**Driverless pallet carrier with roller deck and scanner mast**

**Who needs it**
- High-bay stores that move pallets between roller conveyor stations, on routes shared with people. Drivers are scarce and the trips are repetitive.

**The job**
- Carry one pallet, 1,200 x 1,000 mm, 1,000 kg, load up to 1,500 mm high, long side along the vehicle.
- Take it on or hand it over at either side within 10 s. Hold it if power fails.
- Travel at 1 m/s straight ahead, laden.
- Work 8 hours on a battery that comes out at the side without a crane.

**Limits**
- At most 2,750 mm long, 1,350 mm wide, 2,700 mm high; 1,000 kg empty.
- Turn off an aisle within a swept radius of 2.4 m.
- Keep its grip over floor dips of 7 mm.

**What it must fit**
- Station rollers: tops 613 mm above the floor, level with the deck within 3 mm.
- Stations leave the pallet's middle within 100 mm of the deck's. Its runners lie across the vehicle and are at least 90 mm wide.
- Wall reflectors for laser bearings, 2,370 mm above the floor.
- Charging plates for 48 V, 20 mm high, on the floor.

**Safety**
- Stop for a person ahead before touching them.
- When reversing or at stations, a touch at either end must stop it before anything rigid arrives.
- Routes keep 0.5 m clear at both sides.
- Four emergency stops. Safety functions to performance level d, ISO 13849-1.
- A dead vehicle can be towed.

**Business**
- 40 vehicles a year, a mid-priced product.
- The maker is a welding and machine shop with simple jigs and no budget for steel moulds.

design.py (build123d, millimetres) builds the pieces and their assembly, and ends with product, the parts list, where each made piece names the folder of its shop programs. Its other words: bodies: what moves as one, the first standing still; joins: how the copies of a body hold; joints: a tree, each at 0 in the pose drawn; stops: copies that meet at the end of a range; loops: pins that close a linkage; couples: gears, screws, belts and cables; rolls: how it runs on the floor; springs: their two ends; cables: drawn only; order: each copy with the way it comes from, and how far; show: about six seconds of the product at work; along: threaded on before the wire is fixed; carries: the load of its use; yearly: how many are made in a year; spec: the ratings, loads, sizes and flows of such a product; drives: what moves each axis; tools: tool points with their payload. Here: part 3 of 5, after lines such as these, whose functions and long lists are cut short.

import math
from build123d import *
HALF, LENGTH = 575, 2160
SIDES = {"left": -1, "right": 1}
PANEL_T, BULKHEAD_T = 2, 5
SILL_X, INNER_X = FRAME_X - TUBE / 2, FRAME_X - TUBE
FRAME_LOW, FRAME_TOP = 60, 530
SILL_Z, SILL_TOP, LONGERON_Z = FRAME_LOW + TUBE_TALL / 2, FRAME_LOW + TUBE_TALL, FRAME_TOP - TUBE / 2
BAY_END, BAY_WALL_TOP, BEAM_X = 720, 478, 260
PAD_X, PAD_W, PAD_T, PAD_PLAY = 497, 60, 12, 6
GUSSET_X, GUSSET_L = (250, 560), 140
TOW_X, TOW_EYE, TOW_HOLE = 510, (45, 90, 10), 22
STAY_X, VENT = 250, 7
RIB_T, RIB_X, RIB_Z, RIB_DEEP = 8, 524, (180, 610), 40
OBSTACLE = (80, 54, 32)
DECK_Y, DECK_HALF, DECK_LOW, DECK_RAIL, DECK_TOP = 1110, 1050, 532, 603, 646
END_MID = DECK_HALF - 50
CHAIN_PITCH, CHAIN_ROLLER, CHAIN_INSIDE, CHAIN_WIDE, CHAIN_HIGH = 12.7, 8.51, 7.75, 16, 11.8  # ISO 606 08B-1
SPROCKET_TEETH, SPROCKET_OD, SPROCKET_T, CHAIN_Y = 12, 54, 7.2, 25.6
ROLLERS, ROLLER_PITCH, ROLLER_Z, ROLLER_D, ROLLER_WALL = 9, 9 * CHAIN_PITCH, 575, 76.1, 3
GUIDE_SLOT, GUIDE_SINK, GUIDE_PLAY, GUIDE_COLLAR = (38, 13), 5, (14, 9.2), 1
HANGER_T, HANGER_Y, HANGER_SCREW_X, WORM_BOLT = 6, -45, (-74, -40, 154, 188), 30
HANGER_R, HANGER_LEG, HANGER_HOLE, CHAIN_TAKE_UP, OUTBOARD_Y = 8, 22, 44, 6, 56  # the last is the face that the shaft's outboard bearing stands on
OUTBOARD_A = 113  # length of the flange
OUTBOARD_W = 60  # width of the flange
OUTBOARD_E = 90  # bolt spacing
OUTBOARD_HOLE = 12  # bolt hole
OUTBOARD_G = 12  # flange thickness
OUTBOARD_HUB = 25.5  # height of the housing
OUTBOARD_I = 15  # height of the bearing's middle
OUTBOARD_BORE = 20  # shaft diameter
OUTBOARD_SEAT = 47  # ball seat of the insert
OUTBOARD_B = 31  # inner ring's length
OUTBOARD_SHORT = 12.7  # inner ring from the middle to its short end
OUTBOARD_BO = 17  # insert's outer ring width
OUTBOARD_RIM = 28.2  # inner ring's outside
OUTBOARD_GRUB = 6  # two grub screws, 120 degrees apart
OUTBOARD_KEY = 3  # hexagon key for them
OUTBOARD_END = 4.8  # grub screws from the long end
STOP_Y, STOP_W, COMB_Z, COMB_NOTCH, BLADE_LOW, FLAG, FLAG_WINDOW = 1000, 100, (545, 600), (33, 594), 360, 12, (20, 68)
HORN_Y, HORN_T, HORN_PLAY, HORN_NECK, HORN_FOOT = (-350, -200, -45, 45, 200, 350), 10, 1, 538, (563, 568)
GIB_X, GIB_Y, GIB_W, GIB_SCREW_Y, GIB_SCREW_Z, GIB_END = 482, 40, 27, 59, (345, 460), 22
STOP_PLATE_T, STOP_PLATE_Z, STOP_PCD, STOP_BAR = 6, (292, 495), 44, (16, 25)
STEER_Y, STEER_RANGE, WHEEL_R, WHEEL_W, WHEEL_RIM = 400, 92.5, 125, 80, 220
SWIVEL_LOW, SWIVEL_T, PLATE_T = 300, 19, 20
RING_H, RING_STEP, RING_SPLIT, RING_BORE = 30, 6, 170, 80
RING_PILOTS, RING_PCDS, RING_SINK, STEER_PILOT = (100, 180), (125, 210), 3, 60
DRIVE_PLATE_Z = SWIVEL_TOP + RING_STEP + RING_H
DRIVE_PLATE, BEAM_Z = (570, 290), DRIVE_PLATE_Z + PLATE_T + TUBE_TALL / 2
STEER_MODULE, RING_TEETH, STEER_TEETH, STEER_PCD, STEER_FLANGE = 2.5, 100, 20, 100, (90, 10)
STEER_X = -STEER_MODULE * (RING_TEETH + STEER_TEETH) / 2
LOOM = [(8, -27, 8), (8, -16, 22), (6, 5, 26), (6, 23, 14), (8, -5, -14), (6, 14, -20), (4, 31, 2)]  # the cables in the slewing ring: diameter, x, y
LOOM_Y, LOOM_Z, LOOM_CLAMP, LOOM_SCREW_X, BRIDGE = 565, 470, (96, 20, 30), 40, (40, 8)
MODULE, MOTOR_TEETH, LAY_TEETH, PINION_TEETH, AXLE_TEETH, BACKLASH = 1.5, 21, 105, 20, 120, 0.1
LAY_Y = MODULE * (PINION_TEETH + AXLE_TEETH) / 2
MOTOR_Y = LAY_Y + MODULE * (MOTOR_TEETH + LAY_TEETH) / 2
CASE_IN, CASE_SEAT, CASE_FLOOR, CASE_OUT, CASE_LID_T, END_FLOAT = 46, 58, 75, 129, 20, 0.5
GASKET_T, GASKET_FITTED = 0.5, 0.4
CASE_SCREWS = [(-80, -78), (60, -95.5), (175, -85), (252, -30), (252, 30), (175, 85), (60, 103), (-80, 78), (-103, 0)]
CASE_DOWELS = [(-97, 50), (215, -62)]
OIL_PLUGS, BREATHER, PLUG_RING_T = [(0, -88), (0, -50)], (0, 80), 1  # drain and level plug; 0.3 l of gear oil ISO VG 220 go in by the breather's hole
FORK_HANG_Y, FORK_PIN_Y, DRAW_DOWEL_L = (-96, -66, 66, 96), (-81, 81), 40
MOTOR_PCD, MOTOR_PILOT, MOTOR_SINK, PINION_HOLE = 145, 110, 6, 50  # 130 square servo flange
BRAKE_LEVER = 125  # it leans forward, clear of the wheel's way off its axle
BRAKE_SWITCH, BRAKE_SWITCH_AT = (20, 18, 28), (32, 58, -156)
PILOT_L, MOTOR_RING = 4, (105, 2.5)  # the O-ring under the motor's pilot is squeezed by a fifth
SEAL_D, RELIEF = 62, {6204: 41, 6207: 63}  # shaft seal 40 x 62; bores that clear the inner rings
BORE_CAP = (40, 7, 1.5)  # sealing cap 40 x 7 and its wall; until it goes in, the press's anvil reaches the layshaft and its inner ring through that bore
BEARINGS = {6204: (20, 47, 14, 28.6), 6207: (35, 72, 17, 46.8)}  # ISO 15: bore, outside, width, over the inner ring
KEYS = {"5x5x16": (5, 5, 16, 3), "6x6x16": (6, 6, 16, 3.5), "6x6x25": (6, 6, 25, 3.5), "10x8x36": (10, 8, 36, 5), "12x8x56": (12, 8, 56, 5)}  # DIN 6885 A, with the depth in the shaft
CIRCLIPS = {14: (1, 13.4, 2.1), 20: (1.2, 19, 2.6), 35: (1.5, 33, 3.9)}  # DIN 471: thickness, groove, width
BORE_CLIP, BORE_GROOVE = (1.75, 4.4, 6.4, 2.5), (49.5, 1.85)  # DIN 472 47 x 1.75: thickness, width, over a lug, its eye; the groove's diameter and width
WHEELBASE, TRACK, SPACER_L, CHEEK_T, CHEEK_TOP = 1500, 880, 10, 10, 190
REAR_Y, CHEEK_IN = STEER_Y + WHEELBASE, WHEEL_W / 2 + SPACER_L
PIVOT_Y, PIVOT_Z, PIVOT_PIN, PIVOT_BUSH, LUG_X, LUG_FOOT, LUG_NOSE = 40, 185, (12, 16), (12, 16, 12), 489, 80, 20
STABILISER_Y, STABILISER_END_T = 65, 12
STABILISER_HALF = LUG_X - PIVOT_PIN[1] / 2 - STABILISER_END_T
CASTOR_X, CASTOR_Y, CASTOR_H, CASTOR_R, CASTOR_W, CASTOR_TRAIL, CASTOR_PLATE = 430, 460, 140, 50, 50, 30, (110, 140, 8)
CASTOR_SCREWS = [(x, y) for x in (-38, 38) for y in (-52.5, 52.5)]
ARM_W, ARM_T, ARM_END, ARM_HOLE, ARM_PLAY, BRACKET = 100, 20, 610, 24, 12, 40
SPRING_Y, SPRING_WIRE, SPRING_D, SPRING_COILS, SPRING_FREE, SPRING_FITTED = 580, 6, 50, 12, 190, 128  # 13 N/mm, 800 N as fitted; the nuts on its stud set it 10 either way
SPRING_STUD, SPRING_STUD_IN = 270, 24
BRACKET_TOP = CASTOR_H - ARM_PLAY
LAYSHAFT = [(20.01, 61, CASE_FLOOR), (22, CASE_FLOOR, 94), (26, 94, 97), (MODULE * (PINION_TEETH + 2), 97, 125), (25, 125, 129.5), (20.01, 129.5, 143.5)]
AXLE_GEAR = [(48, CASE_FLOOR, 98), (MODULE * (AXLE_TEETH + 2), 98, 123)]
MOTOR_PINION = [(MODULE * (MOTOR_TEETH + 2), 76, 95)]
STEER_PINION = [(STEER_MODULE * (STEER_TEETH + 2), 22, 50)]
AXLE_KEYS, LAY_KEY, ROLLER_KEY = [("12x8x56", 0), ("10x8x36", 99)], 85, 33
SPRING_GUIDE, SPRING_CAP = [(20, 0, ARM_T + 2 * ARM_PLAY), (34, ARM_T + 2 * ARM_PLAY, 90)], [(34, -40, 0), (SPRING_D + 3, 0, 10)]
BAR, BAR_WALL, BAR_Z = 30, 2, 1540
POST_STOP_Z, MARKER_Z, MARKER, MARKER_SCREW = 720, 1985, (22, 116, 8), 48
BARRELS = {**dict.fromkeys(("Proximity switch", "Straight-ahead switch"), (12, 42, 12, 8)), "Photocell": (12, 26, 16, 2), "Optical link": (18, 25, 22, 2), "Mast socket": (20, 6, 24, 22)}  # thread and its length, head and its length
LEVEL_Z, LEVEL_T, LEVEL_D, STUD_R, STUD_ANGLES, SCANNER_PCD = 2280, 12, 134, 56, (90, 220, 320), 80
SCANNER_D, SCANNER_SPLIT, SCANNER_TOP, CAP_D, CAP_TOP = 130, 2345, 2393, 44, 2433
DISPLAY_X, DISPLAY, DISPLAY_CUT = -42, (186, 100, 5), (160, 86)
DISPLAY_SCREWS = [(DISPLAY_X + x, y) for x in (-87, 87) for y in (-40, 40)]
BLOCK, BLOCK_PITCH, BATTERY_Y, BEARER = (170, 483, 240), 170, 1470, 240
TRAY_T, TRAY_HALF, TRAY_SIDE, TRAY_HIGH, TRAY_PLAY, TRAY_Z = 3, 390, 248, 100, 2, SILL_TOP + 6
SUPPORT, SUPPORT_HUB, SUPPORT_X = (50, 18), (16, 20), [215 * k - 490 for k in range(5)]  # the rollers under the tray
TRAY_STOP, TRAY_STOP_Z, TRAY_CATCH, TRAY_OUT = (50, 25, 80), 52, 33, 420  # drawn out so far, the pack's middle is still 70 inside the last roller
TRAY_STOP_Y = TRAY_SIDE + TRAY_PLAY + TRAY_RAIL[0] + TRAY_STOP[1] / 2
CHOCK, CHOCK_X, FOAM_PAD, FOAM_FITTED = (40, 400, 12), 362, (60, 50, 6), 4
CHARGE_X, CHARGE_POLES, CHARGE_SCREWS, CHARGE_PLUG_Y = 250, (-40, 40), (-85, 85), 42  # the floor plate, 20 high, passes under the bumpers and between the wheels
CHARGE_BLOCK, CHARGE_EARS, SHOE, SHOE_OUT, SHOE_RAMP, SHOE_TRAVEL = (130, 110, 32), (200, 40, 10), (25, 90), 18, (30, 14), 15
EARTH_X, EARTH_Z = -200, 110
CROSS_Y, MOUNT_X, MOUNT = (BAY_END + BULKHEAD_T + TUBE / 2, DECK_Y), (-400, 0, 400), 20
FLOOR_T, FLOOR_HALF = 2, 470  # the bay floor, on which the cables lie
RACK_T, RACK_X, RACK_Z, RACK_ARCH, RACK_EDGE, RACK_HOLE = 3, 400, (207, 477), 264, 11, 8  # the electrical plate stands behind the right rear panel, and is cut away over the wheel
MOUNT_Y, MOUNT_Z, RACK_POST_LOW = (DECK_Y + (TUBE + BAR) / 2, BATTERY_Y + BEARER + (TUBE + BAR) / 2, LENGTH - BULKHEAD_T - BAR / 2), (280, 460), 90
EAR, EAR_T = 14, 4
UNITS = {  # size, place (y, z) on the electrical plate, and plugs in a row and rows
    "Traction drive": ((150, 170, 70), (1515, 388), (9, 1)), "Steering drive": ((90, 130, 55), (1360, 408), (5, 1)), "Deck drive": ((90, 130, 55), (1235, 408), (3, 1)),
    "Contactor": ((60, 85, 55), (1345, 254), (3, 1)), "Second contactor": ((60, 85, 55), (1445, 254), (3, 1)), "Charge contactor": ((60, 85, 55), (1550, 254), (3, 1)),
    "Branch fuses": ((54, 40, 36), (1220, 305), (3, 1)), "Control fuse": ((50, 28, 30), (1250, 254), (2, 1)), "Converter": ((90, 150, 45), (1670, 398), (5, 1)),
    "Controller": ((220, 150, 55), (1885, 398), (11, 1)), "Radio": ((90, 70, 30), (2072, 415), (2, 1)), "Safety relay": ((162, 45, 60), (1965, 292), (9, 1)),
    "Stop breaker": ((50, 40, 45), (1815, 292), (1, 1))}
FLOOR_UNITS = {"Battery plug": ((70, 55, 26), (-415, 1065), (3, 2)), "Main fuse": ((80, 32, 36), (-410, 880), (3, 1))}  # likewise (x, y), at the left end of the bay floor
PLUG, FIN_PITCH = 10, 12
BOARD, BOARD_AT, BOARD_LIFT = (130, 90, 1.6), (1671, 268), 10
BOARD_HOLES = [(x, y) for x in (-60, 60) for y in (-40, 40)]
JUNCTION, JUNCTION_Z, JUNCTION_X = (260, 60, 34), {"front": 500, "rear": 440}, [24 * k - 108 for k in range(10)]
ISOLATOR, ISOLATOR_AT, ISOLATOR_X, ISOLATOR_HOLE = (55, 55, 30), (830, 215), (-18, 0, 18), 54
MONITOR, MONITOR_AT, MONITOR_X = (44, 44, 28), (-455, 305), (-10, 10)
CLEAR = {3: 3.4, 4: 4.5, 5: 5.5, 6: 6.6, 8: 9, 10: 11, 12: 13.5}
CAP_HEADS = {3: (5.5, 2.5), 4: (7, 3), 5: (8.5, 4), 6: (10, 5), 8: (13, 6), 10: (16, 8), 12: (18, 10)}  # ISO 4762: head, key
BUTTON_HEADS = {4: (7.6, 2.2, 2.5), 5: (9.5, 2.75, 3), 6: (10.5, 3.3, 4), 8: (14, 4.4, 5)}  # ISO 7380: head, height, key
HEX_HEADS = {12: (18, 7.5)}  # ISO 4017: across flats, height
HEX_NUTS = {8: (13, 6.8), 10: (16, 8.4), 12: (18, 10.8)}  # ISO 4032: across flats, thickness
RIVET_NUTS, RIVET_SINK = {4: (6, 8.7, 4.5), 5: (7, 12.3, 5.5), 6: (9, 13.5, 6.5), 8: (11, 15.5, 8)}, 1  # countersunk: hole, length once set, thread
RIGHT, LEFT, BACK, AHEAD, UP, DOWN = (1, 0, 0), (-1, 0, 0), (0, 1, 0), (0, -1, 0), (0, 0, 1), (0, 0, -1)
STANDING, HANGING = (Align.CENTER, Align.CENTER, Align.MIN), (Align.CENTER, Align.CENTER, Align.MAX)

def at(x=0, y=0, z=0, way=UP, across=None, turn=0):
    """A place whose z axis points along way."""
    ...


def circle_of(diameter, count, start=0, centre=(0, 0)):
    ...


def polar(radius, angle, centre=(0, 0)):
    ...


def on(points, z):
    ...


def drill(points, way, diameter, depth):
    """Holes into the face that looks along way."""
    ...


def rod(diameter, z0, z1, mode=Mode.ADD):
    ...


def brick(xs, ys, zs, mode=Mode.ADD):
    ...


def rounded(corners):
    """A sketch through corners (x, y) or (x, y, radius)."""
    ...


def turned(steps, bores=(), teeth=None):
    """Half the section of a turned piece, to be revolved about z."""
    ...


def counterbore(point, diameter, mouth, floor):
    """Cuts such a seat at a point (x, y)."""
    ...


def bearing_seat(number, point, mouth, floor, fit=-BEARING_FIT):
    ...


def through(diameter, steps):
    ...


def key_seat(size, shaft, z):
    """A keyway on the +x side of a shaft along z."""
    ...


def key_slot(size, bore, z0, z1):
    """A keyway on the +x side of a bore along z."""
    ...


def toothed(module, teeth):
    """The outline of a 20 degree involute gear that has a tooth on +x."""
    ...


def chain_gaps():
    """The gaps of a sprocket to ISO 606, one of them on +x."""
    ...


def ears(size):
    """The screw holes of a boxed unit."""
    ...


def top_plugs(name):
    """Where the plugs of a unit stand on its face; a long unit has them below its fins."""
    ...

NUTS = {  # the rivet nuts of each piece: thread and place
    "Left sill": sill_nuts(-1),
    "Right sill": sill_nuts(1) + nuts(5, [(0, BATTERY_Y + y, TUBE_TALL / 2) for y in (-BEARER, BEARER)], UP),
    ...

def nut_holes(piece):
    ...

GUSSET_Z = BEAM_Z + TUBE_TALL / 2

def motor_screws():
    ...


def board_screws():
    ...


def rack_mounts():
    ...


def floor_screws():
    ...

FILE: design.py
def make_bay_floor():
    with BuildPart() as plate:
        with BuildSketch():
            with Locations((0, sum(CROSS_Y) / 2 + 2)):
                RectangleRounded(2 * FLOOR_HALF, CROSS_Y[1] - CROSS_Y[0] + 36, 10)
        extrude(amount=FLOOR_T)
        drill(on(floor_screws(), FLOOR_T), UP, CLEAR[6], FLOOR_T)
        nut_holes("Bay floor")
    return plate.part


def make_electrical_plate():
    """Its x is the vehicle's y, and its y is up. With the right rear panel off, a straight driver reaches every unit, and the plate itself comes out sideways."""
    (low, top), front, step, rear = RACK_Z, MOUNT_Y[0] - RACK_EDGE, MOUNT_Y[1] + RACK_EDGE, MOUNT_Y[2] + RACK_EDGE
    with BuildPart() as plate:
        extrude(rounded([(front, low, 8), (step, low, 8), (step, RACK_ARCH, 8), (rear, RACK_ARCH, 8), (rear, top, 8), (front, top, 8)]), amount=RACK_T)
        drill(on(rack_mounts(), RACK_T), UP, RACK_HOLE, RACK_T)
        nut_holes("Electrical plate")
        drill(on(board_screws(), RACK_T), UP, 3, RACK_T)
    return plate.part


def make_relay_board():
    with BuildPart() as board:
        Box(*BOARD, align=STANDING)
        drill(on(BOARD_HOLES, BOARD[2]), UP, 3.2, BOARD[2])
    return board.part


# ---------------------------------------------------------------- standard parts
def hex_socket(across, top, depth):
    with BuildSketch(Plane.XY.offset(top)) as hexagon:
        RegularPolygon(across / 2, 6, major_radius=False)
    extrude(hexagon.sketch, amount=-depth, mode=Mode.SUBTRACT)


def shank(size, length):
    tip = min(0.6, 0.12 * size)
    return [(size / 2, 0), (size / 2, tip - length), (size / 2 - tip, -length), (0, -length)]


def make_cap_screw(size, length):
    head, key = CAP_HEADS[size]
    with BuildPart() as screw:
        revolve(Plane.XZ * rounded([(0, size), (head / 2 - 0.08 * size, size), (head / 2, 0.9 * size), (head / 2, 0), *shank(size, length)]), Axis.Z)
        hex_socket(key, size, 0.55 * size)
    return screw.part


def make_button_screw(size, length):
    head, high, key = BUTTON_HEADS[size]
    with BuildPart() as screw:
        revolve(Plane.XZ * rounded([(0, high), (0.22 * head, high), (0.45 * head, 0.4 * high), (head / 2, 0.15 * high), (head / 2, 0), *shank(size, length)]), Axis.Z)
        hex_socket(key, high, 0.6 * high)
    return screw.part


def make_hex_screw(size, length):
    across, high = HEX_HEADS[size]
    with BuildPart() as screw:
        with BuildSketch():
            RegularPolygon(across / 2, 6, major_radius=False)
        extrude(amount=high)
        revolve(Plane.XZ * rounded([(0, 0), *shank(size, length)]), Axis.Z)
    return screw.part


def make_set_screw(size, length):
    with BuildPart() as screw:
        revolve(Plane.XZ * rounded([(0, 0), *shank(size, length)]), Axis.Z)
        hex_socket(size / 2, 0, size / 2)
    return screw.part


def make_shoulder_screw(shoulder, long):
    """ISO 7379; its origin is under the head."""
    head, high, key, size, tip = {10: (16, 7, 5, 8, 13), 12: (18, 9, 6, 10, 16)}[shoulder]
    with BuildPart() as screw:
        rod(head, 0, high)
        rod(shoulder - 0.03, -long, 0)
        rod(size, -long - tip, -long)
        hex_socket(key, high, 0.6 * high)
    return screw.part


def make_oil_plug():
    """DIN 908."""
    with BuildPart() as plug:
        revolve(Plane.XZ * rounded([(0, 3), (7, 3), (7, 0), *shank(10, 8)]), Axis.Z)
        hex_socket(5, 3, 5)
    return plug.part


def make_breather():
    with BuildPart() as breather:
        with BuildSketch():
            RegularPolygon(7, 6, major_radius=False)
        extrude(amount=5)
        revolve(Plane.XZ * rounded([(0, 12), (6, 12, 3), (6, 0), *shank(10, 8)]), Axis.Z)
        rod(4, -8, 8, Mode.SUBTRACT)
    return breather.part


def make_motor_ring():
    bore, cord = MOTOR_RING
    with BuildPart() as ring:
        Torus((bore + cord) / 2, cord / 2)
    return ring.part


def make_nut(size, across, thick):
    with BuildPart() as nut:
        with BuildSketch():
            RegularPolygon(across / 2, 6, major_radius=False)
            Circle(size / 2, mode=Mode.SUBTRACT)
        extrude(amount=thick)
    return nut.part


def make_ring(bore, outside, length):
    """A plain spacer, bush or insert."""
    with BuildPart() as ring:
        rod(outside, min(length, 0), max(length, 0))
        rod(bore, 0, length, Mode.SUBTRACT)
    return ring.part


def make_slotted_nut(bore, outside, thick):
    with BuildPart() as nut:
        rod(outside, 0, thick)
        rod(bore, 0, thick, Mode.SUBTRACT)
        with PolarLocations(outside / 2, 4):
            Box(outside / 11, outside / 10, thick, align=STANDING, mode=Mode.SUBTRACT)
    return nut.part


def make_rivet_nut(size):
    hole, length, thread = RIVET_NUTS[size]
    neck = 0.58 * size
    with BuildPart() as nut:
        revolve(Plane.XZ * rounded([(neck, 0), (hole / 2 + RIVET_SINK, 0), (hole / 2, -RIVET_SINK), (hole / 2, 0.4 - length), (hole / 2 - 0.4, -length), (size / 2, -length), (size / 2, thread - length), (neck, thread - length)]), Axis.Z)
    return nut.part


def make_insert_nut():
    """M3, with a nylon insert."""
    with BuildPart() as nut:
        add(make_nut(3, 5.5, 2.4))
        add(make_ring(3, 5.2, 3.9))
    return nut.part


def make_dowel(length=24):
    with BuildPart() as dowel:
        rod(8, 0, length)
        chamfer(dowel.edges().filter_by(GeomType.CIRCLE), 0.8)
    return dowel.part


def make_draw_dowel():
    with BuildPart() as dowel:
        add(make_dowel(DRAW_DOWEL_L))
        rod(5, 0, 8, Mode.SUBTRACT)
    return dowel.part


def make_stud(size, length):
    with BuildPart() as stud:
        rod(size, -length, 0)
    return stud.part


def make_key(size):
    """It stands on z = 0, with its length along y."""
    wide, high, long, _ = KEYS[size]
    with BuildPart() as key:
        with BuildSketch():
            SlotOverall(long, wide, rotation=90)
        extrude(amount=high)
    return key.part


def make_circlip(shaft):
    thick, groove, wide = CIRCLIPS[shaft]
    with BuildPart() as clip:
        rod(groove + 2 * wide, 0, thick)
        with Locations(*[(-groove / 2 - 0.7 * wide, side * 1.1 * wide) for side in (-1, 1)]):
            Cylinder(0.6 * wide, thick, align=STANDING)
            Cylinder(0.25 * wide, thick, align=STANDING, mode=Mode.SUBTRACT)
        rod(groove, 0, thick, Mode.SUBTRACT)
        brick((-shaft, 0), (-0.4 * wide, 0.4 * wide), (0, thick), Mode.SUBTRACT)
    return clip.part


def make_bore_circlip():
    (thick, wide, lug, eye), groove = BORE_CLIP, BORE_GROOVE[0]
    with BuildPart() as clip:
        rod(groove, 0, thick)
        rod(groove - 2 * wide, 0, thick, Mode.SUBTRACT)
        with PolarLocations((groove - lug - 1) / 2, 2, start_angle=65, angular_range=50, endpoint=True):
            Cylinder((lug - 1) / 2, thick, align=STANDING)
            Cylinder(eye / 2, thick, align=STANDING, mode=Mode.SUBTRACT)
        brick((-lug, lug), (0, groove), (0, thick), Mode.SUBTRACT)
    return clip.part


def make_inner_ring(number):
    bore, _, wide, land = BEARINGS[number]
    with BuildPart() as ring:
        revolve(Plane.XZ * rounded([(bore / 2 + 0.6, 0), (land / 2, 0), (land / 2, wide), (bore / 2 + 0.6, wide), (bore / 2, wide - 0.6), (bore / 2, 0.6)]), Axis.Z)
    return ring.part


def make_outer_ring(number):
    _, outside, wide, land = BEARINGS[number]
    half = [(land / 2 + 0.05, 0.3), (0.42 * outside, 0.3), (0.42 * outside, 0), (outside / 2 - 0.6, 0), (outside / 2, 0.6)]
    with BuildPart() as ring:
        revolve(Plane.XZ * rounded(half + [(r, wide - z) for r, z in half[::-1]]), Axis.Z)
    return ring.part


def make_bore_cap():
    outside, wide, wall = BORE_CAP
    with BuildPart() as cap:
        revolve(turned([(outside, 0, wide)]), Axis.Z)
        rod(outside - 2 * wall, wall, wide, Mode.SUBTRACT)
    return cap.part


def make_shaft_seal():
    with BuildPart() as seal:
        revolve(Plane.XZ * rounded([(22, 0), (31, 0), (31, 7), (29, 7), (29, 2), (24, 2), (22.5, 6), (20, 5), (22, 2)]), Axis.Z)
    return seal.part


def make_rubber_mount():
    with BuildPart() as mount:
        rod(MOUNT, 0, MOUNT)
        rod(6, -18, 0)
        rod(6, MOUNT - 8, MOUNT, Mode.SUBTRACT)
    return mount.part


def make_standoff():
    with BuildPart() as standoff:
        with BuildSketch():
            RegularPolygon(2.75, 6, major_radius=False)
        extrude(amount=BOARD_LIFT)
        rod(3, -6, 0)
        rod(3, BOARD_LIFT - 7, BOARD_LIFT, Mode.SUBTRACT)
    return standoff.part


def make_collar_sleeve():
    """The screw clamps it, and the plastic round it stays free."""
    with BuildPart() as sleeve:
        rod(12.5, 0, GUIDE_COLLAR)
        rod(9, -GUIDE_SINK, 0)
        rod(6.2, -GUIDE_SINK, GUIDE_COLLAR, Mode.SUBTRACT)
    return sleeve.part


def make_hole_plug():
    with BuildPart() as plug:
        revolve(Plane.XZ * rounded([(0, 1.5), (7.75, 1.2), (7.75, 0), (5.8, 0), (5.8, -3.8), (6.4, -3.8), (5.6, -9.5), (4.8, -9.5), (4.8, 0), (0, 0)]), Axis.Z)
        with PolarLocations(0, 2, angular_range=180):  # slits that let its barbs spring in
            Box(14, 1.5, 9.5, align=HANGING, mode=Mode.SUBTRACT)
    return plug.part


def make_grommet():
    with BuildPart() as grommet:
        revolve(Plane.XZ * rounded([(4, 2), (8, 2, 0.8), (8, 0), (6, 0), (6, -3.2), (6.7, -3.2), (5.5, -6), (4, -6)]), Axis.Z)
    return grommet.part

def make_loom_grommet():
    with BuildPart() as grommet:
        revolve(turned([(RING_BORE + 0.6, -12, 0), (RING_BORE + 10, 0, 3)]), Axis.Z)
        for d, x, y in LOOM:
            drill([(x, y, 3)], UP, d, 15)
    return grommet.part


def make_loom_clamp():
    _, deep, high = LOOM_CLAMP
    with BuildPart() as clamp:
        Box(*LOOM_CLAMP, align=STANDING)
        for d, x, _ in LOOM:
            drill([(-x, deep / 2, high / 2)], BACK, d, deep)
        drill([(x, 0, high) for x in (-LOOM_SCREW_X, LOOM_SCREW_X)], UP, CLEAR[5], high)
    return clamp.part


def make_edge_guard():
    """It grips the edge of a plate that lies under z = 0."""
    half = [(BULKHEAD_T / 2 + 2, 2, 1.5), (BULKHEAD_T / 2 + 2, -10), (BULKHEAD_T / 2 - 0.3, -10), (BULKHEAD_T / 2 - 0.3, 0)]
    with BuildPart() as guard:
        extrude(Plane.YZ * rounded(half + [(-y, *rest) for y, *rest in half[::-1]]), amount=110, both=True)
    return guard.part


def make_foam_pad():
    with BuildPart() as pad:
        Box(*FOAM_PAD, align=HANGING)
    return pad.part


# ---------------------------------------------------------------- bought drive parts
def wheel_centre(hub):
    with BuildPart() as centre:
        half = [(0, WHEEL_W / 2), (hub / 2, WHEEL_W / 2), (hub / 2 + 2, 5, 6), (WHEEL_RIM / 2 - 11, 5, 6), (WHEEL_RIM / 2 - 8, WHEEL_W / 2), (WHEEL_RIM / 2, WHEEL_W / 2)]
        revolve(Plane.XZ * rounded(half + [(r, -z, *rest) for r, z, *rest in half[::-1]]), Axis.Z)
        with PolarLocations((hub + WHEEL_RIM) / 4 - 4, 6):
            Box((WHEEL_RIM - hub) / 2 - 6, 7, 0.7 * WHEEL_W)
    return centre.part


def make_drive_wheel_centre():
    with BuildPart() as centre:
        add(wheel_centre(72))
        for side in (-1, 1):
            counterbore((0, 0), 40, side * WHEEL_W / 2, 0)
        key_slot("12x8x56", 40, -WHEEL_W / 2, WHEEL_W / 2)
    return centre.part


def make_rear_wheel_centre():
    wide = BEARINGS[6207][2]
    with BuildPart() as centre:
        add(wheel_centre(92))
        rod(RELIEF[6207], -WHEEL_W / 2, WHEEL_W / 2, Mode.SUBTRACT)
        for side in (-1, 1):
            bearing_seat(6207, (0, 0), side * WHEEL_W / 2, side * (WHEEL_W / 2 - wide))
    return centre.part


def make_tyre():
    with BuildPart() as tyre:
        revolve(Plane.XZ * rounded([(WHEEL_RIM / 2, -WHEEL_W / 2), (WHEEL_R, -WHEEL_W / 2, 4), (WHEEL_R, WHEEL_W / 2, 4), (WHEEL_RIM / 2, WHEEL_W / 2)]), Axis.Z)
    return tyre.part


def make_castor_plate():
    """Its top lies on z = 0."""
    wide, long, thick = CASTOR_PLATE
    with BuildPart() as plate:
        with BuildSketch():
            RectangleRounded(wide, long, 8)
        extrude(amount=-thick)
        rod(64, -16, 0)
        rod(20, -30, 0)
        drill(on(CASTOR_SCREWS, 0), UP, CLEAR[10], thick)
    return plate.part


def make_castor_fork():
    axle, inside = CASTOR_R - CASTOR_H, CASTOR_W / 2 + 2
    leg = rounded([(-18, -22), (30, -22), (CASTOR_TRAIL + 20, axle - 14, 12), (CASTOR_TRAIL - 14, axle - 14, 12)])
    with BuildPart() as fork:
        rod(72, -30, -16.1)
        for x in (-inside - 5, inside):
            extrude(Plane.YZ.offset(x) * leg, amount=5)
        with Locations(at(0, CASTOR_TRAIL, axle, RIGHT)):
            Cylinder(6, 2 * inside + 20)
        rod(20.1, -30, 0, Mode.SUBTRACT)
    return fork.part


def make_castor_wheel():
    half = [(6.05, CASTOR_W / 2 + 1.8), (16, CASTOR_W / 2 + 1.8), (16, CASTOR_W / 2), (CASTOR_R, CASTOR_W / 2, 4)]
    with BuildPart() as wheel:
        revolve(Plane.XZ * rounded(half + [(r, -z, *rest) for r, z, *rest in half[::-1]]), Axis.Z)
    return wheel.part


def make_support_roller():
    outside, wide = SUPPORT
    steps = [(outside, (SUPPORT_HUB[1] - wide) / 2, (SUPPORT_HUB[1] + wide) / 2)]
    with BuildPart() as roller:
        revolve(turned(steps, through(SUPPORT_HUB[0] + 0.1, steps)), Axis.Z)
    return roller.part


def make_slewing_outer_ring():
    """z = 0 is the top of the swivel plate; the V is the race."""
    top, r, middle = RING_STEP + RING_H, RING_SPLIT / 2 + 0.3, (RING_STEP + RING_H) / 2
    with BuildPart() as ring:
        extrude(Plane.XY.offset(RING_STEP) * toothed(STEER_MODULE, RING_TEETH), amount=RING_H - 6, dir=UP)
        rod(236, top - 6, top)
        rod(RING_PILOTS[1] - 0.15, top, top + 4)
        revolve(Plane.XZ * rounded([(0, 0), (r, 0), (r, middle - 7), (r + 7, middle), (r, middle + 7), (r, top + 4), (0, top + 4)]), Axis.Z, mode=Mode.SUBTRACT)
        drill(on(circle_of(RING_PCDS[1], 8, 22.5), top), UP, 10, 22)
    return ring.part


def make_slewing_inner_ring():
    r, pilot, middle = RING_SPLIT / 2, RING_PILOTS[0] / 2 - 0.02, (RING_STEP + RING_H) / 2
    with BuildPart() as ring:
        section = [(RING_BORE / 2, -2.5), (pilot - 0.6, -2.5), (pilot, -1.9), (pilot, 0), (r, 0), (r, middle - 7.2), (r + 7.2, middle), (r, middle + 7.2), (r, RING_H), (RING_BORE / 2, RING_H)]
        revolve(Plane.XZ * rounded(section), Axis.Z)
        drill(on(circle_of(RING_PCDS[0], 8, 22.5), RING_H), UP, CLEAR[10], RING_H)
        drill(on(circle_of(RING_PCDS[0], 8, 22.5), RING_H), UP, 17.5, 11)
    return ring.part


def make_traction_motor():
    with BuildPart() as motor:
        with BuildSketch(Plane.XY.offset(CASE_IN)):
            RectangleRounded(130, 130, 12)
        extrude(amount=-12)
        rod(MOTOR_PILOT - 0.04, CASE_IN, CASE_IN + PILOT_L)
        revolve(turned([(120, -125, -100), (116, -100, 20), (120, 20, CASE_IN - 12)]), Axis.Z)
        brick((-25, 25), (50, 82), (-95, -45))  # terminal box
        rod(76, -95, 15, Mode.SUBTRACT)
        rod(20.1, -125, CASE_IN + PILOT_L, Mode.SUBTRACT)
        drill(on(circle_of(MOTOR_PCD, 4, 45), CASE_IN), UP, CLEAR[8], 12)
    return motor.part


def make_traction_rotor():
    """Armature, shaft and brake disc."""
    end = MOTOR_PINION[0][2]
    with BuildPart() as rotor:
        steps = [(12, -192, -133), (78, -133, -126), (20, -126, -93), (75, -93, 13), (20, 13, MOTOR_PINION[0][1]), (13.98, MOTOR_PINION[0][1], end), (13.4, end, end + 1.1), (13.98, end + 1.1, end + 4)]
        revolve(turned(steps), Axis.Z)
        key_seat("5x5x16", 14, end - 9.5)
    return rotor.part


def make_traction_brake():
    """Its lever, behind the left front panel, frees the wheel of a dead vehicle only while it is pulled; a microswitch tells the safety relay whether the brake is on."""
    lever = Rot(0, 0, BRAKE_LEVER) * at(0, 0, -138, RIGHT)
    with BuildPart() as brake:
        revolve(turned([(103, -168, -140), (99, -140, -125)]), Axis.Z)
        revolve(Rot(0, 0, BRAKE_LEVER - 90) * (Plane.XZ * rounded([(48, -144), (55, -144), (55, -132), (48, -132)])), Axis.Z, 180)
        with Locations(lever):
            Cylinder(4, 100, align=STANDING)
        with Locations(lever * Pos(0, 0, 95)):
            Cylinder(9, 22, align=STANDING)
        with Locations(at(*BRAKE_SWITCH_AT, BACK)):
            Box(*BRAKE_SWITCH, align=HANGING)
        rod(80, -133.2, -125, Mode.SUBTRACT)
        rod(12.2, -168, -125, Mode.SUBTRACT)
    return brake.part


def make_traction_encoder():
    with BuildPart() as encoder:
        revolve(turned([(58, -198, -168)]), Axis.Z)
        rod(12.2, -193, -168, Mode.SUBTRACT)
    return encoder.part


def make_steering_gearbox():
    """Its flange lies on z = 0; the pinion passes through the hole that its pilot fits."""
    square, thick = STEER_FLANGE
    with BuildPart() as gearbox:
        with BuildSketch():
            RectangleRounded(square, square, 8)
        extrude(amount=-thick)
        revolve(turned([(85, -92, -1), (STEER_PILOT - 0.04, -1, PILOT_L)]), Axis.Z)
        rod(25.1, -30, PILOT_L, Mode.SUBTRACT)
        drill(on(circle_of(STEER_PCD, 4, 45), 0), UP, CLEAR[6], thick)
    return gearbox.part


def make_steering_motor():
    with BuildPart() as motor:
        revolve(turned([(58, -240, -216), (80, -216, -92)]), Axis.Z)  # absolute encoder, motor
        brick((-54, -35), (-18, 18), (-205, -160))  # terminal box
    return motor.part


def make_steering_shaft():
    _, start, end = STEER_PINION[0]
    with BuildPart() as shaft:
        revolve(turned([(25, -29.9, start), (19.98, start, end), (19, end, end + 1.3), (19.98, end + 1.3, end + 3)]), Axis.Z)
        key_seat("6x6x25", 20, (start + end) / 2)
    return shaft.part


def make_deck_gearmotor():
    """Its flange lies on z = 0; y points down, and the worm and the motor lie below the output."""
    with BuildPart() as unit:
        with BuildSketch():
            with Locations((0, 20)):
                RectangleRounded(116, 136, 24)
        extrude(amount=-88)
        with Locations(at(-58, 50, -48, LEFT)):
            Box(96, 96, 14, align=STANDING)
            Cylinder(45, 190, align=STANDING)
            Cylinder(48, 30, align=STANDING)
        rod(20.1, -60, 0, Mode.SUBTRACT)
        drill([(x, y, 0) for x in (-WORM_BOLT, WORM_BOLT) for y in (-WORM_BOLT, WORM_BOLT)], UP, 8, 16)
    return unit.part


WORM_FACE = HANGER_Y - HANGER_T
SPROCKET_L = 25


def make_deck_shaft():
    with BuildPart() as shaft:
        revolve(turned([(19.98, -59.9, OUTBOARD_Y + 35 - WORM_FACE)]), Axis.Z)
        for side in (-1, 1):
            key_seat("6x6x25", 20, side * (CHAIN_Y + (SPROCKET_T - SPROCKET_L) / 2) - WORM_FACE)
    return shaft.part


def make_outboard_housing():
    with BuildPart() as housing:
        with BuildSketch():
            Circle(OUTBOARD_W / 2)
            with Locations((-OUTBOARD_E / 2, 0), (OUTBOARD_E / 2, 0)):
                Circle((OUTBOARD_A - OUTBOARD_E) / 2)
            make_hull()
        extrude(amount=OUTBOARD_G)
        fillet(housing.edges().group_by(Axis.Z)[-1], 1.5)
        with Locations((0, 0, OUTBOARD_G)):
            Cone(OUTBOARD_W / 2 - 2, 0.46 * OUTBOARD_W, OUTBOARD_HUB - OUTBOARD_G, align=(Align.CENTER, Align.CENTER, Align.MIN))
        with Locations(Pos(0, 0, (OUTBOARD_G + OUTBOARD_HUB) / 2 + 1) * Rot(0, 0, -50) * Rot(0, 90, 0)):  # the grease nipple
            Cylinder(3.5, OUTBOARD_W / 2 + 4, align=(Align.CENTER, Align.CENTER, Align.MIN))
            Cylinder(2.2, OUTBOARD_W / 2 + 8, align=(Align.CENTER, Align.CENTER, Align.MIN))
        with Locations((0, 0, OUTBOARD_I)):
            Sphere(OUTBOARD_SEAT / 2 + 0.05, mode=Mode.SUBTRACT)  # the insert swivels in this seat
        with Locations((0, 0, OUTBOARD_I / 2)):
            Box(OUTBOARD_SEAT + 0.1, OUTBOARD_BO + 0.6, OUTBOARD_I, mode=Mode.SUBTRACT)  # the insert goes in here, turned on edge
        Cylinder(0.43 * OUTBOARD_W, 0.7 * OUTBOARD_G, mode=Mode.SUBTRACT)  # the back is hollow
        with Locations((-OUTBOARD_E / 2, 0), (OUTBOARD_E / 2, 0)):
            Cylinder(OUTBOARD_HOLE / 2, 3 * OUTBOARD_G, mode=Mode.SUBTRACT)
    return housing.part


def make_outboard_outer_ring():
    with BuildPart() as ring:
        Sphere(OUTBOARD_SEAT / 2)
        Cylinder(OUTBOARD_SEAT, OUTBOARD_BO, mode=Mode.INTERSECT)
        Cylinder(OUTBOARD_RIM / 2 + 0.05, OUTBOARD_BO, mode=Mode.SUBTRACT)
        with Locations((0, 0, -OUTBOARD_BO / 2), (0, 0, OUTBOARD_BO / 2)):
            Cylinder(0.2 * OUTBOARD_RIM + 0.3 * OUTBOARD_SEAT, 2.4, mode=Mode.SUBTRACT)  # the seals lie a little deep
    return Pos(0, 0, OUTBOARD_I) * ring.part


def make_outboard_inner_ring():
    with BuildPart() as ring:
        Cylinder(OUTBOARD_RIM / 2, OUTBOARD_B, align=(Align.CENTER, Align.CENTER, Align.MIN))
        chamfer(ring.edges().filter_by(GeomType.CIRCLE), 0.6)
        Cylinder(OUTBOARD_BORE / 2, 3 * OUTBOARD_B, mode=Mode.SUBTRACT)
        for turn in (-100, 20):
            side = Pos(0, 0, OUTBOARD_B - OUTBOARD_END) * Rot(0, 0, turn) * Pos(OUTBOARD_RIM / 2, 0, 0) * Rot(0, 90, 0)
            with Locations(side):
                Cylinder(OUTBOARD_GRUB / 2, 1.6, mode=Mode.SUBTRACT)  # a grub screw, just under the surface
            with BuildSketch(Plane(side)):
                RegularPolygon(OUTBOARD_KEY / math.sqrt(3), 6)
            extrude(amount=-3, mode=Mode.SUBTRACT)
    return Pos(0, 0, OUTBOARD_I - OUTBOARD_SHORT) * ring.part


def make_motor_sprocket():
    """Its teeth are centred on z = 0, and its hub points to -z."""
    steps = [(35, SPROCKET_T / 2 - SPROCKET_L, -SPROCKET_T / 2), (SPROCKET_OD, -SPROCKET_T / 2, SPROCKET_T / 2)]
    with BuildPart() as sprocket:
        revolve(turned(steps, through(20, steps)), Axis.Z)
        extrude(Plane.XY.offset(-SPROCKET_T / 2) * chain_gaps(), amount=SPROCKET_T, dir=UP, mode=Mode.SUBTRACT)
        key_slot("6x6x25", 20, steps[0][1], steps[1][2])
        drill([(-17.5, 0, -15)], LEFT, 6, 9)
    return sprocket.part


def make_chain():
    """A loop round two sprockets, at the origin and one roller pitch along x."""
    radius = CHAIN_PITCH / 2 / math.sin(math.pi / SPROCKET_TEETH)
    half = [(k * CHAIN_PITCH, radius) for k in range(9)] + [polar(radius, 90 - 360 * k / SPROCKET_TEETH, (ROLLER_PITCH, 0)) for k in range(SPROCKET_TEETH // 2)]
    pins = half + [(ROLLER_PITCH - x, -y) for x, y in half]
    with BuildPart() as chain:
        with BuildSketch(Plane.XY.offset(CHAIN_INSIDE / 2), Plane.XY.offset(-CHAIN_WIDE / 2)):
            with Locations((ROLLER_PITCH / 2, 0)):
                SlotCenterToCenter(ROLLER_PITCH, 2 * radius + CHAIN_HIGH)
                SlotCenterToCenter(ROLLER_PITCH, 2 * radius - CHAIN_HIGH, mode=Mode.SUBTRACT)
        extrude(amount=(CHAIN_WIDE - CHAIN_INSIDE) / 2)
        with Locations(*pins):
            Cylinder(CHAIN_ROLLER / 2, CHAIN_INSIDE)
    return chain.part


def make_stop_motor():
    with BuildPart() as motor:
        revolve(turned([(52, -153.5, -61.5), (56, -61.5, 0), (32, 0, 4)]), Axis.Z)
        rod(12.1, -10, 4, Mode.SUBTRACT)
        drill(on(circle_of(STOP_PCD, 4, 45), 0), UP, 5, 10)
    return motor.part


def make_stop_shaft():
    with BuildPart() as shaft:
        revolve(turned([(11.98, -9.9, 32)]), Axis.Z)
        brick((5, 7), (-6, 6), (7, 32), Mode.SUBTRACT)
    return shaft.part


# ---------------------------------------------------------------- bought electrics
def boxed_unit(size, plugs, finned=False):
    """A housing that stands on z = 0, with an ear at each end and its keyed plugs in their sockets."""
    wide, long, high = size
    with BuildPart() as unit:
        with BuildSketch():
            RectangleRounded(wide + 2 * EAR, long, 3)
        extrude(amount=EAR_T)
        with BuildSketch():
            RectangleRounded(wide, long, 3)
        extrude(amount=high)
        drill(on(ears(size), EAR_T), UP, CLEAR[5], EAR_T)
        if finned:
            with Locations((0, long / 2, high)):
                with GridLocations(FIN_PITCH, 0, int(wide / FIN_PITCH) - 1, 1):
                    Box(FIN_PITCH / 2, long - 10, high, mode=Mode.SUBTRACT)
        extrude([plug * rounded([(-6, -6), (6, -6), (6, 3), (3, 6), (-6, 6)]).face() for plug in plugs], amount=PLUG)
    return unit.part


def make_rack_unit(name):
    return boxed_unit((UNITS | FLOOR_UNITS)[name][0], [at(*point) for point in top_plugs(name)], name.endswith("drive") or name == "Converter")


def side_plug(size, x, side):
    return at(x, side * size[1] / 2, size[2] / 2, (0, side, 0))


def make_distribution_box():
    return boxed_unit(JUNCTION, [side_plug(JUNCTION, x, side) for x in JUNCTION_X for side in (-1, 1)])


def make_bumper_monitor():
    return boxed_unit(MONITOR, [side_plug(MONITOR, 0, 1), *[side_plug(MONITOR, x, -1) for x in MONITOR_X]])


def make_isolator():
    with BuildPart() as switch:
        add(boxed_unit(ISOLATOR, [side_plug(ISOLATOR, x, 1) for x in ISOLATOR_X]))
        rod(40, ISOLATOR[2], ISOLATOR[2] + 6)
        brick((-5, 5), (-18, 18), (ISOLATOR[2] + 6, ISOLATOR[2] + 20))
    return switch.part


def make_obstacle_sensor():
    return boxed_unit(OBSTACLE, [side_plug(OBSTACLE, 0, 1)])


SHOE_SEAT, SHOE_HEAD = 6 - CHARGE_BLOCK[2], (SHOE[0] + 6, SHOE[1] + 6, 4)


def make_contact_block():
    """It hangs under the rear bearer, and its screws lie well above and beside the shoes' tracks."""
    wide, long, thick = CHARGE_EARS
    with BuildPart() as block:
        Box(*CHARGE_BLOCK, align=HANGING)
        fillet(block.edges().filter_by(Axis.Z), 6)
        with BuildSketch():
            RectangleRounded(wide, long, 8)
        extrude(amount=-thick)
        drill([(x, 0, 0) for x in CHARGE_SCREWS], UP, CLEAR[8], thick)
        with Locations(*[(x, 0, SHOE_SEAT) for x in CHARGE_POLES]):
            Box(SHOE[0] + 0.4, SHOE[1] + 0.4, CHARGE_BLOCK[2], align=HANGING, mode=Mode.SUBTRACT)
            Box(SHOE_HEAD[0] + 0.4, SHOE_HEAD[1] + 0.4, SHOE_HEAD[2] + SHOE_TRAVEL, align=STANDING, mode=Mode.SUBTRACT)
        with Locations(*[(x, CHARGE_PLUG_Y, 0) for x in CHARGE_POLES]):
            Cylinder(7, PLUG, align=STANDING)
    return block.part


def make_charging_contact():
    """A sprung shoe with a ramp at each end; the floor plate presses it in by 10."""
    sole, (run, climb) = -CHARGE_BLOCK[2] - SHOE_OUT, SHOE_RAMP
    half = [(SHOE[1] / 2 - run, sole, 20), (SHOE[1] / 2, sole + climb), (SHOE[1] / 2, SHOE_SEAT)]
    with BuildPart() as shoe:
        extrude(Plane.YZ * rounded(half + [(-y, *rest) for y, *rest in half[::-1]]), amount=SHOE[0] / 2, both=True)
        with Locations((0, 0, SHOE_SEAT)):
            Box(*SHOE_HEAD, align=STANDING)
    return shoe.part


def make_battery():
    with BuildPart() as battery:
        Box(*BLOCK, align=STANDING)
        fillet(battery.edges().filter_by(Axis.Z), 8)
        fillet(battery.edges().group_by(Axis.Z)[-1], 3)
        with Locations(*[(0, y, BLOCK[2]) for y in (-200, 200)]):
            Cylinder(10, 12, align=STANDING)
    return battery.part


def make_barrel(name):
    """A threaded sensor or socket that looks along z."""
    size, back, head, front = BARRELS[name]
    with BuildPart() as barrel:
        revolve(turned([(size, -back, 0), (head, 0, front)]), Axis.Z)
    return barrel.part


def make_stop_button_body(size, collar, back):
    with BuildPart() as body:
        revolve(turned([(size - 2, -back, -12), (size, -12, 0), (collar, 0, 3), (size + 4, 3, 9)]), Axis.Z)
    return body.part


def make_stop_button_head(head):
    with BuildPart() as button:
        revolve(Plane.XZ * rounded([(0, 9), (0.27 * head, 9), (0.27 * head, 14), (head / 2, 14, 1.5), (head / 2, 0.9 * head, 0.3 * head), (0, 0.9 * head)]), Axis.Z)
    return button.part


def make_push_button(key=False):
    with BuildPart() as button:
        revolve(turned([(14, -30, -10), (16, -10, 0), (20, 0, 3), (16, 3, 6)]), Axis.Z)
        if key:
            brick((-1, 1), (-8, 8), (6, 22))
    return button.part


def make_display():
    with BuildPart() as display:
        with BuildSketch():
            RectangleRounded(*DISPLAY[:2], 4)
        extrude(amount=DISPLAY[2])
        with BuildSketch():
            RectangleRounded(DISPLAY_CUT[0] - 1, DISPLAY_CUT[1] - 1, 2)
        extrude(amount=-35)
        brick((-76, 76), (-38, 38), (DISPLAY[2] - 2, DISPLAY[2]), Mode.SUBTRACT)
        drill([(x - DISPLAY_X, y, DISPLAY[2]) for x, y in DISPLAY_SCREWS], UP, CLEAR[3], DISPLAY[2])
    return display.part


def make_screen():
    with BuildPart() as screen:
        brick((-76, 76), (-38, 38), (DISPLAY[2] - 2, DISPLAY[2] - 1))
    return screen.part


def make_round_part(steps):
    with BuildPart() as part:
        revolve(turned(steps), Axis.Z)
    return part.part


def make_column_foot():
    with BuildPart() as foot:
        revolve(Plane.XZ * rounded([(0, -12), (8, -12), (8, 0), (28, 0), (28, 14, 10), (0, 14)]), Axis.Z)
    return foot.part


def make_marker_lamp():
    wide, long, high = MARKER
    with BuildPart() as lamp:
        with BuildSketch():
            SlotOverall(long, wide, rotation=90)
        extrude(amount=high)
        fillet(lamp.edges().group_by(Axis.Z)[-1], 3)
        drill([(0, y, high) for y in (-MARKER_SCREW, MARKER_SCREW)], UP, CLEAR[4], high)
        drill([(0, y, high) for y in (-MARKER_SCREW, MARKER_SCREW)], UP, 9, high - 4)
    return lamp.part


SCANNER_Z = LEVEL_Z + LEVEL_T


def make_scanner_base():
    high = SCANNER_SPLIT - SCANNER_Z
    with BuildPart() as base:
        revolve(turned([(19.96, -5, 0), (SCANNER_D, 0, high)]), Axis.Z)
        rod(30.1, high - 20, high, Mode.SUBTRACT)
        drill(on(circle_of(SCANNER_PCD, 3, 30), 0), DOWN, 6, 12)
        with Locations(at(-SCANNER_D / 2 + 3, 0, 33, LEFT)):  # plug
            Cylinder(10, 40, align=STANDING)
    return base.part


def make_scanner_head():
    low, top = SCANNER_SPLIT - SCANNER_Z, SCANNER_TOP - SCANNER_Z
    with BuildPart() as head:
        revolve(turned([(30, low - 20, low + 1), (SCANNER_D, low + 1, top)]), Axis.Z)
        drill([(-SCANNER_D / 2, 0, (low + top) / 2)], LEFT, 30, 12)  # lens
    return head.part


def make_scanner_cap():
    with BuildPart() as cap:
        rod(CAP_D, SCANNER_TOP - SCANNER_Z, CAP_TOP - SCANNER_Z)
        fillet(cap.edges().group_by(Axis.Z)[-1], 12)
    return cap.part


def make_earth_strap():
    with BuildPart() as strap:
        brick((-15, 15), (0, 4), (1, EARTH_Z + 15))
        drill([(0, 4, EARTH_Z)], BACK, CLEAR[6], 4)
    return strap.part


# ---------------------------------------------------------------- where each copy goes, in the order of assembly
PLACES, BODIES, JOINS, SCREWS = {}, {"frame": []}, [], {}


def book(piece, *places, body="frame"):
    """Books copies of a piece at these places, and gives their names."""
    first = len(PLACES.setdefault(piece, []))
    PLACES[piece] += places
    names = [f"{piece}-{first + k + 1}" for k in range(len(places))]
    BODIES.setdefault(body, []).extend(names)
    return names


def put(names, way=None, travel=60, **more):
    return {"put": names, **({"from": list(way), "travel": travel} if way else {}), **more}


def group(name, steps, way, travel):
    return [{"group": name, "steps": steps}, put(["@" + name], way, travel)]


def join(kind, firsts, seconds):
    """Joins copies pair by pair, or each of the first to the only second."""
    JOINS.extend([first, second, kind] for first, second in zip(firsts, seconds * len(firsts) if len(seconds) == 1 else seconds))


def screws(kind, size, length, points, way=UP, frame=Location(), body="frame"):
    """A step that drives screws at these points of a frame; way is where their heads look."""
    piece = f"{kind} screw M{size}x{length}"
    SCREWS[piece] = (kind, size, length)
    places = [frame * at(*point, way) for point in points]
    return put(book(piece, *places, body=body), looks(places[0]), length + 10)


def looks(place, way=UP):
    """Where a direction of a place points in the vehicle."""
    return tuple(round(v, 4) for v in (place * Pos(*way)).position - place.position)


def bearing(number, place, outer_body, inner_body):
    return book(f"Bearing {number} outer ring", place, body=outer_body) + book(f"Bearing {number} inner ring", place, body=inner_body)


def key(size, frame, shaft, z, body):
    """A step that lays a key into the keyway on the +x side of a shaft."""
    return put(book(f"Key {size}", frame * at(shaft / 2 - KEYS[size][3], 0, z, RIGHT), body=body), looks(frame, RIGHT), 10)


def rivet_nuts(hosts):
    """Steps that set the rivet nuts of these copies, one for each side that they come from."""
    sides = {}
    for host in hosts:
        piece, number = host.rsplit("-", 1)
        for size, place in NUTS[piece]:
            place = PLACES[piece][int(number) - 1] * place
            nut = book(f"Rivet nut M{size}", place)
            join("crimp", nut, [host])
            sides.setdefault(looks(place), []).extend(nut)
    return [put(names, way, 20) for way, names in sides.items()]


def washers(size, points, way=UP, frame=Location(), body="frame"):
    places = [frame * at(*point, way) for point in points]
    return put(book(f"Washer M{size}", *places, body=body), looks(places[0]), 10)


def boxed(piece, size, place, length=16):
    """Steps that screw a boxed unit to the face that it stands on."""
    return [put(book(piece, place), looks(place), 20), screws("Cap", 5, length, on(ears(size), EAR_T), frame=place)]


ENDS = {"front": Location(), "rear": Pos(0, LENGTH, 0) * Rot(0, 0, 180)}  # each looks toward its own -y
LOOM_PLACE = Pos(0, LOOM_Y, LOOM_Z - LOOM_CLAMP[2] / 2)
PAD_Y = (DECK_Y - END_MID, DECK_Y, DECK_Y + END_MID)


UNDER_LONGERON = [[0, 0, 60], [120, 0, 0]]  # the way in from the right side


def frame_steps():
    sills = [book(f"{name.title()} sill", Pos(side * SILL_X, 0, SILL_Z))[0] for name, side in SIDES.items()]
    crosses = book("Cross member", *[Pos(0, y, SILL_Z) for y in CROSS_Y])
    bearers = book("Front bearer", Pos(0, BATTERY_Y - BEARER, SILL_Z)) + book("Rear bearer", Pos(0, BATTERY_Y + BEARER, SILL_Z))
    rails = book("Front rail", Pos(0, BATTERY_Y, SILL_TOP)) + book("Rear rail", Pos(0, BATTERY_Y, SILL_TOP))
    stops = book("Tray stop", *[Pos(-TRAY_HALF, BATTERY_Y + side * TRAY_STOP_Y, TRAY_Z + TRAY_STOP_Z) for side in (-1, 1)])
    wall = book("Bay wall", Pos(0, BAY_END, 0))
    uprights = book("Upright", *[Pos(side * SILL_X, DECK_Y, SILL_TOP) for side in SIDES.values()])
    longerons = book("Longeron", *[Pos(side * SILL_X, 0, LONGERON_Z) * Rot(0, 90 - 90 * side, 0) for side in SIDES.values()])
    front, rear = book("Front bulkhead", ENDS["front"]), book("Rear bulkhead", ENDS["rear"])
    beams = book("Drive beam", *[Pos(side * BEAM_X, 0, BEAM_Z) for side in SIDES.values()])
    plate, tab = book("Drive plate", Pos(0, STEER_Y, DRIVE_PLATE_Z)), book("Switch tab", Pos(0, STEER_Y, DRIVE_PLATE_Z + PLATE_T))
    posts = book("Rack post", *[Pos(RACK_X - MOUNT - BAR / 2, y, 0) for y in MOUNT_Y])
    cheeks = [book(piece, Pos(side * (TRACK / 2 + way * (CHEEK_IN + CHEEK_T / 2)), REAR_Y, WHEEL_R))[0] for side in SIDES.values() for piece, way in (("Inner cheek", -1), ("Outer cheek", 1))]
    ribs = book("Mast rib", *[Pos(side * RIB_X, 0, 0) for side in SIDES.values()])
    bars = [book("Stop bar", *[Pos(side * (INNER_X + STOP_BAR[0] / 2), STOP_Y + y, SILL_TOP) for y in (-GIB_SCREW_Y, GIB_SCREW_Y)]) for side in SIDES.values()]
    bridge, holder = book("Cable bridge", LOOM_PLACE), book("Switch plate", Pos(INNER_X, 0, 0))
    pads = [book("Deck pad", *[at(side * PAD_X, y, FRAME_TOP, across=(side, 0, 0)) for y in PAD_Y]) for side in SIDES.values()]
    stays = [book(f"{end.title()} stay", *[place * at(side * STAY_X, 0, SILL_Z, AHEAD) * Rot(0, 0, 180) for side in SIDES.values()]) for end, place in ENDS.items()]
    eyes = [book("Tow eye", *[place * Pos(side * TOW_X, 0, SILL_Z) for side in SIDES.values()]) for place in ENDS.values()]
    gussets = book("Bay gusset", *[Pos(side * sum(GUSSET_X) / 2, BULKHEAD_T + GUSSET_L / 2, GUSSET_Z) for side in SIDES.values()])
    horns = [book("Stop horn", *[at(0, DECK_Y + y, 0, across=(side, 0, 0)) for y in HORN_Y]) for side in SIDES.values()]
    lugs = book("Stabiliser lug", *[Pos(side * LUG_X, PIVOT_Y, PIVOT_Z) for side in SIDES.values()])
    brackets = book("Spring bracket", *[at(side * CASTOR_X, SPRING_Y, BRACKET_TOP, across=(side, 0, 0)) for side in SIDES.values()])
    for sill_, longeron, pad, bar, horn in zip(sills, longerons, pads, bars, horns):  # MIG welds
        join("weld", crosses + bearers + wall + front + rear + bar, [sill_])
        join("weld", wall + front + rear + pad + bar + horn, [longeron])
    for firsts, seconds in ((uprights, sills), (uprights, longerons), (rails, bearers), (stops, rails), (beams, front), (beams, wall), (beams, plate), (beams, bridge), (gussets, beams), (gussets, longerons),
                            (cheeks, bearers[1:]), (cheeks, rear), (stays[0] + eyes[0] + ribs + lugs + gussets, front), (stays[1] + eyes[1], rear), (brackets, sills), (holder, wall), (holder, bars[1][:1]),
                            (tab, plate), (posts, crosses[1:] + bearers[1:] + rear)):
        join("weld", firsts, seconds)
    cradle = [put(plate), put(tab, BACK), put(beams, UP), put(bridge, UP)]  # welded and faced before it goes into the frame
    outside, on_top = rivet_nuts(sills[1:])
    return [put(sills[:1]), put(crosses + bearers, RIGHT), put(wall, UP, 450), put(sills[1:], RIGHT), put(rails, UP), put(uprights + bars[0] + bars[1], UP), put(longerons, UP, 60),
            put(cheeks, UP, 150), put(stops, UP), put(rear, BACK), *group("drive cradle", cradle, UP, 200), put(gussets, AHEAD, 150), put(front, AHEAD), put(lugs, BACK), put(brackets, UP),
            put(pads[0] + pads[1] + horns[0] + horns[1], UP), put(stays[0] + eyes[0] + ribs, AHEAD), put(stays[1] + eyes[1], BACK), put(holder, LEFT), put(posts, UP, 100),
            outside, put(on_top["put"], path=UNDER_LONGERON), *rivet_nuts(sills[:1] + longerons + crosses + bearers + beams + posts)]


CASTORS = {name: Pos(side * CASTOR_X, CASTOR_Y, CASTOR_H) for name, side in SIDES.items()}
CASTOR_AXLE = at(0, CASTOR_TRAIL, CASTOR_R - CASTOR_H, RIGHT)

def stabiliser_steps():
    body, (_, shoulder), wide = "stabiliser", PIVOT_PIN, PIVOT_BUSH[2]
    beam = book("Stabiliser beam", Pos(0, STABILISER_Y, PIVOT_Z), body=body)
    ends = book("Stabiliser end", *[Pos(side * (STABILISER_HALF + STABILISER_END_T / 2), STABILISER_Y, PIVOT_Z) for side in SIDES.values()], body=body)
    arms = book("Castor arm", *CASTORS.values(), body=body)
    join("weld", ends + arms, beam)
    steps, before, after = [put(beam), put(ends, UP), put(arms, DOWN)], [], []
    for k, (name, side) in enumerate(SIDES.items(), 1):
        place, pivot, seat = CASTORS[name], at(side * LUG_X, PIVOT_Y, PIVOT_Z, (side, 0, 0)), Pos(side * CASTOR_X, SPRING_Y, BRACKET_TOP)
        castor = book("Castor plate", place, body=body) + book("Castor fork", place, body=f"{name} castor") + book("Castor wheel", place * CASTOR_AXLE, body=f"{name} castor wheel")
        steps += [put(castor, DOWN, 20), screws("Cap", 10, 25, on(CASTOR_SCREWS, -CASTOR_PLATE[2]), DOWN, place, body)]
        bush = book("Pivot bush", pivot * Pos(0, 0, -wide / 2))
        join("press", bush, [f"Stabiliser lug-{k}"])
        before.append(put(bush, looks(pivot), 15))
        cap = seat * Pos(0, 0, ARM_PLAY + ARM_T + SPRING_FITTED)
        after += [put(book("Pivot pin", pivot * Pos(0, 0, shoulder / 2), body=body), looks(pivot), 40), put(book("Spring guide", seat), UP, 60),
                  put(book("Spring stud", seat * Pos(0, 0, SPRING_STUD - SPRING_STUD_IN)), UP, 130), put(book("Nut M12", seat * Pos(0, 0, SPRING_GUIDE[-1][2])), UP, 170),
                  put(book("Castor spring", seat * Pos(0, 0, ARM_PLAY + ARM_T)), UP, 230), put(book("Spring cap", cap), UP, 140),
                  *[put(book("Nut M12", cap * Pos(0, 0, SPRING_CAP[-1][2] + n * HEX_NUTS[12][1])), UP, 90) for n in range(2)]]  # the nut takes hold before the spring is squeezed
    return [*before, {"group": body, "steps": steps}, put(["@" + body], path=[[0, 0, SILL_TOP + 2], [-1100, 0, 0]]), *after]


def rear_wheel_steps(name, side):
    body, out, inward = f"{name} wheel", (side, 0, 0), (-side, 0, 0)
    hub, wide = at(side * TRACK / 2, REAR_Y, WHEEL_R, out), BEARINGS[6207][2]
    wheel = book("Rear wheel centre", hub, body=body) + book("Rear tyre", hub, body=body)
    inside, outside = [bearing(6207, hub * Pos(0, 0, z), body, "frame") for z in (-WHEEL_W / 2, WHEEL_W / 2 - wide)]
    join("press", [inside[0], outside[0]], wheel[:1])
    steps = [put(wheel), put(inside, inward, 30), put(book("Wheel sleeve", hub * Pos(0, 0, wide - WHEEL_W / 2)), out, 80), put(outside, out, 30)]
    return [*group(body, steps, UP, 200), put(book("Wheel spacer", hub * Pos(0, 0, WHEEL_W / 2)), UP, 160),
            put(book("Rear axle", hub), inward, 140), put(book("Locknut", hub * Pos(0, 0, CHEEK_IN + CHEEK_T)), path=[[side * 13, 0, 0], [0, 0, 110]])]


SWIVEL = Pos(0, STEER_Y, 0)
AXLE = at(0, STEER_Y, WHEEL_R, RIGHT)
LAY_PHASE = 180 / PINION_TEETH  # a gap faces each tooth
LAY = AXLE * Pos(LAY_Y, 0, 0) * Rot(0, 0, LAY_PHASE)
MOTOR = AXLE * Pos(MOTOR_Y, 0, 0)
ROTOR = MOTOR * Rot(0, 0, -LAY_PHASE * LAY_TEETH / MOTOR_TEETH)
STEER_MOTOR = SWIVEL * Pos(STEER_X, 0, SWIVEL_LOW)
STEER_SHAFT = STEER_MOTOR * Rot(0, 0, 180 / STEER_TEETH)


def gear_case_steps():
    case = book("Gear case", AXLE, body="swivel")
    seal, cap = [book(piece, place * Pos(0, 0, CASE_IN + 1), body="swivel") for piece, place in (("Shaft seal", AXLE), ("Bore cap", LAY))]
    main, near = bearing(6207, AXLE * Pos(0, 0, CASE_SEAT), "swivel", "drive wheel"), bearing(6204, LAY * Pos(0, 0, LAYSHAFT[0][1]), "swivel", "layshaft")
    far = bearing(6204, LAY * Pos(0, 0, LAYSHAFT[-1][1]), "swivel", "layshaft")
    axle, layshaft = book("Drive axle", AXLE, body="drive wheel"), book("Layshaft", LAY, body="layshaft")
    gears = book("Axle gear", AXLE, body="drive wheel") + book("Lay gear", LAY, body="layshaft")
    motor = [book(piece, MOTOR, body="swivel")[0] for piece in ("Traction motor", "Traction brake", "Traction encoder")] + book("Traction rotor", ROTOR, body="motor rotor")
    motor_steps = [put(motor), key("5x5x16", ROTOR, 14, MOTOR_PINION[0][2] - 9.5, "motor rotor"), put(book("Motor pinion", ROTOR, body="motor rotor"), RIGHT, 30),
                   put(book("Circlip 14", ROTOR * Pos(0, 0, MOTOR_PINION[0][2]), body="motor rotor"), RIGHT, 10)]
    lay_steps = [put(layshaft), key("6x6x16", LAY, LAYSHAFT[1][0], LAY_KEY, "layshaft"), put(gears[1:], LEFT, 40)]
    dowels = book("Dowel", *[AXLE * Pos(x, y, CASE_OUT - 12) for x, y in CASE_DOWELS], body="swivel")
    cover, top = book("Case cover", AXLE * Pos(0, 0, CASE_OUT + GASKET_FITTED), body="swivel"), CASE_OUT + GASKET_FITTED + CASE_LID_T
    join("press", seal + cap + main[:1] + near[:1] + dowels, case)
    join("press", [main[1], gears[0], near[1], far[1], gears[1]], axle * 2 + layshaft * 3)
    ports = [AXLE * Pos(*point, top) for point in (*OIL_PLUGS, BREATHER)]
    plugs = book("Oil plug", *[port * Pos(0, 0, PLUG_RING_T) for port in ports[:-1]], body="swivel") + book("Breather", ports[-1] * Pos(0, 0, PLUG_RING_T), body="swivel")
    gear_key = key(AXLE_KEYS[1][0], AXLE, 35, AXLE_KEYS[1][1], "drive wheel")
    return axle, [put(case), put(main, RIGHT, 80), put(near, RIGHT, 80), put(seal, LEFT, 20), put(axle, LEFT, 90), put(gear_key["put"], path=[[0, 8, 0], [60, 0, 0]]),
                  *group("layshaft", lay_steps, RIGHT, 80), put(gears[:1], RIGHT, 80), put(far, RIGHT, 20), put(cap, LEFT, 20),  # the axle gear can't pass the far bearing, which therefore follows it
                  put(book("Motor O-ring", MOTOR * Pos(0, 0, CASE_IN + (PILOT_L + MOTOR_SINK) / 2), body="swivel"), LEFT, 15), *group("traction motor", motor_steps, LEFT, 70), screws("Cap", 8, 25, on(motor_screws(), CASE_IN - 12), DOWN, AXLE, "swivel"),
                  put(book("Circlip 35", AXLE * Pos(0, 0, AXLE_GEAR[1][2]), body="drive wheel"), RIGHT, 30), put(dowels, RIGHT, 20),
                  put(book("Case gasket", AXLE * Pos(0, 0, CASE_OUT), body="swivel"), RIGHT, 30), put(cover, RIGHT, 30), screws("Cap", 6, 30, on(CASE_SCREWS, top), UP, AXLE, "swivel"),
                  put(book("Sealing ring", *ports, body="swivel"), RIGHT, 10), put(plugs, RIGHT, 20)]
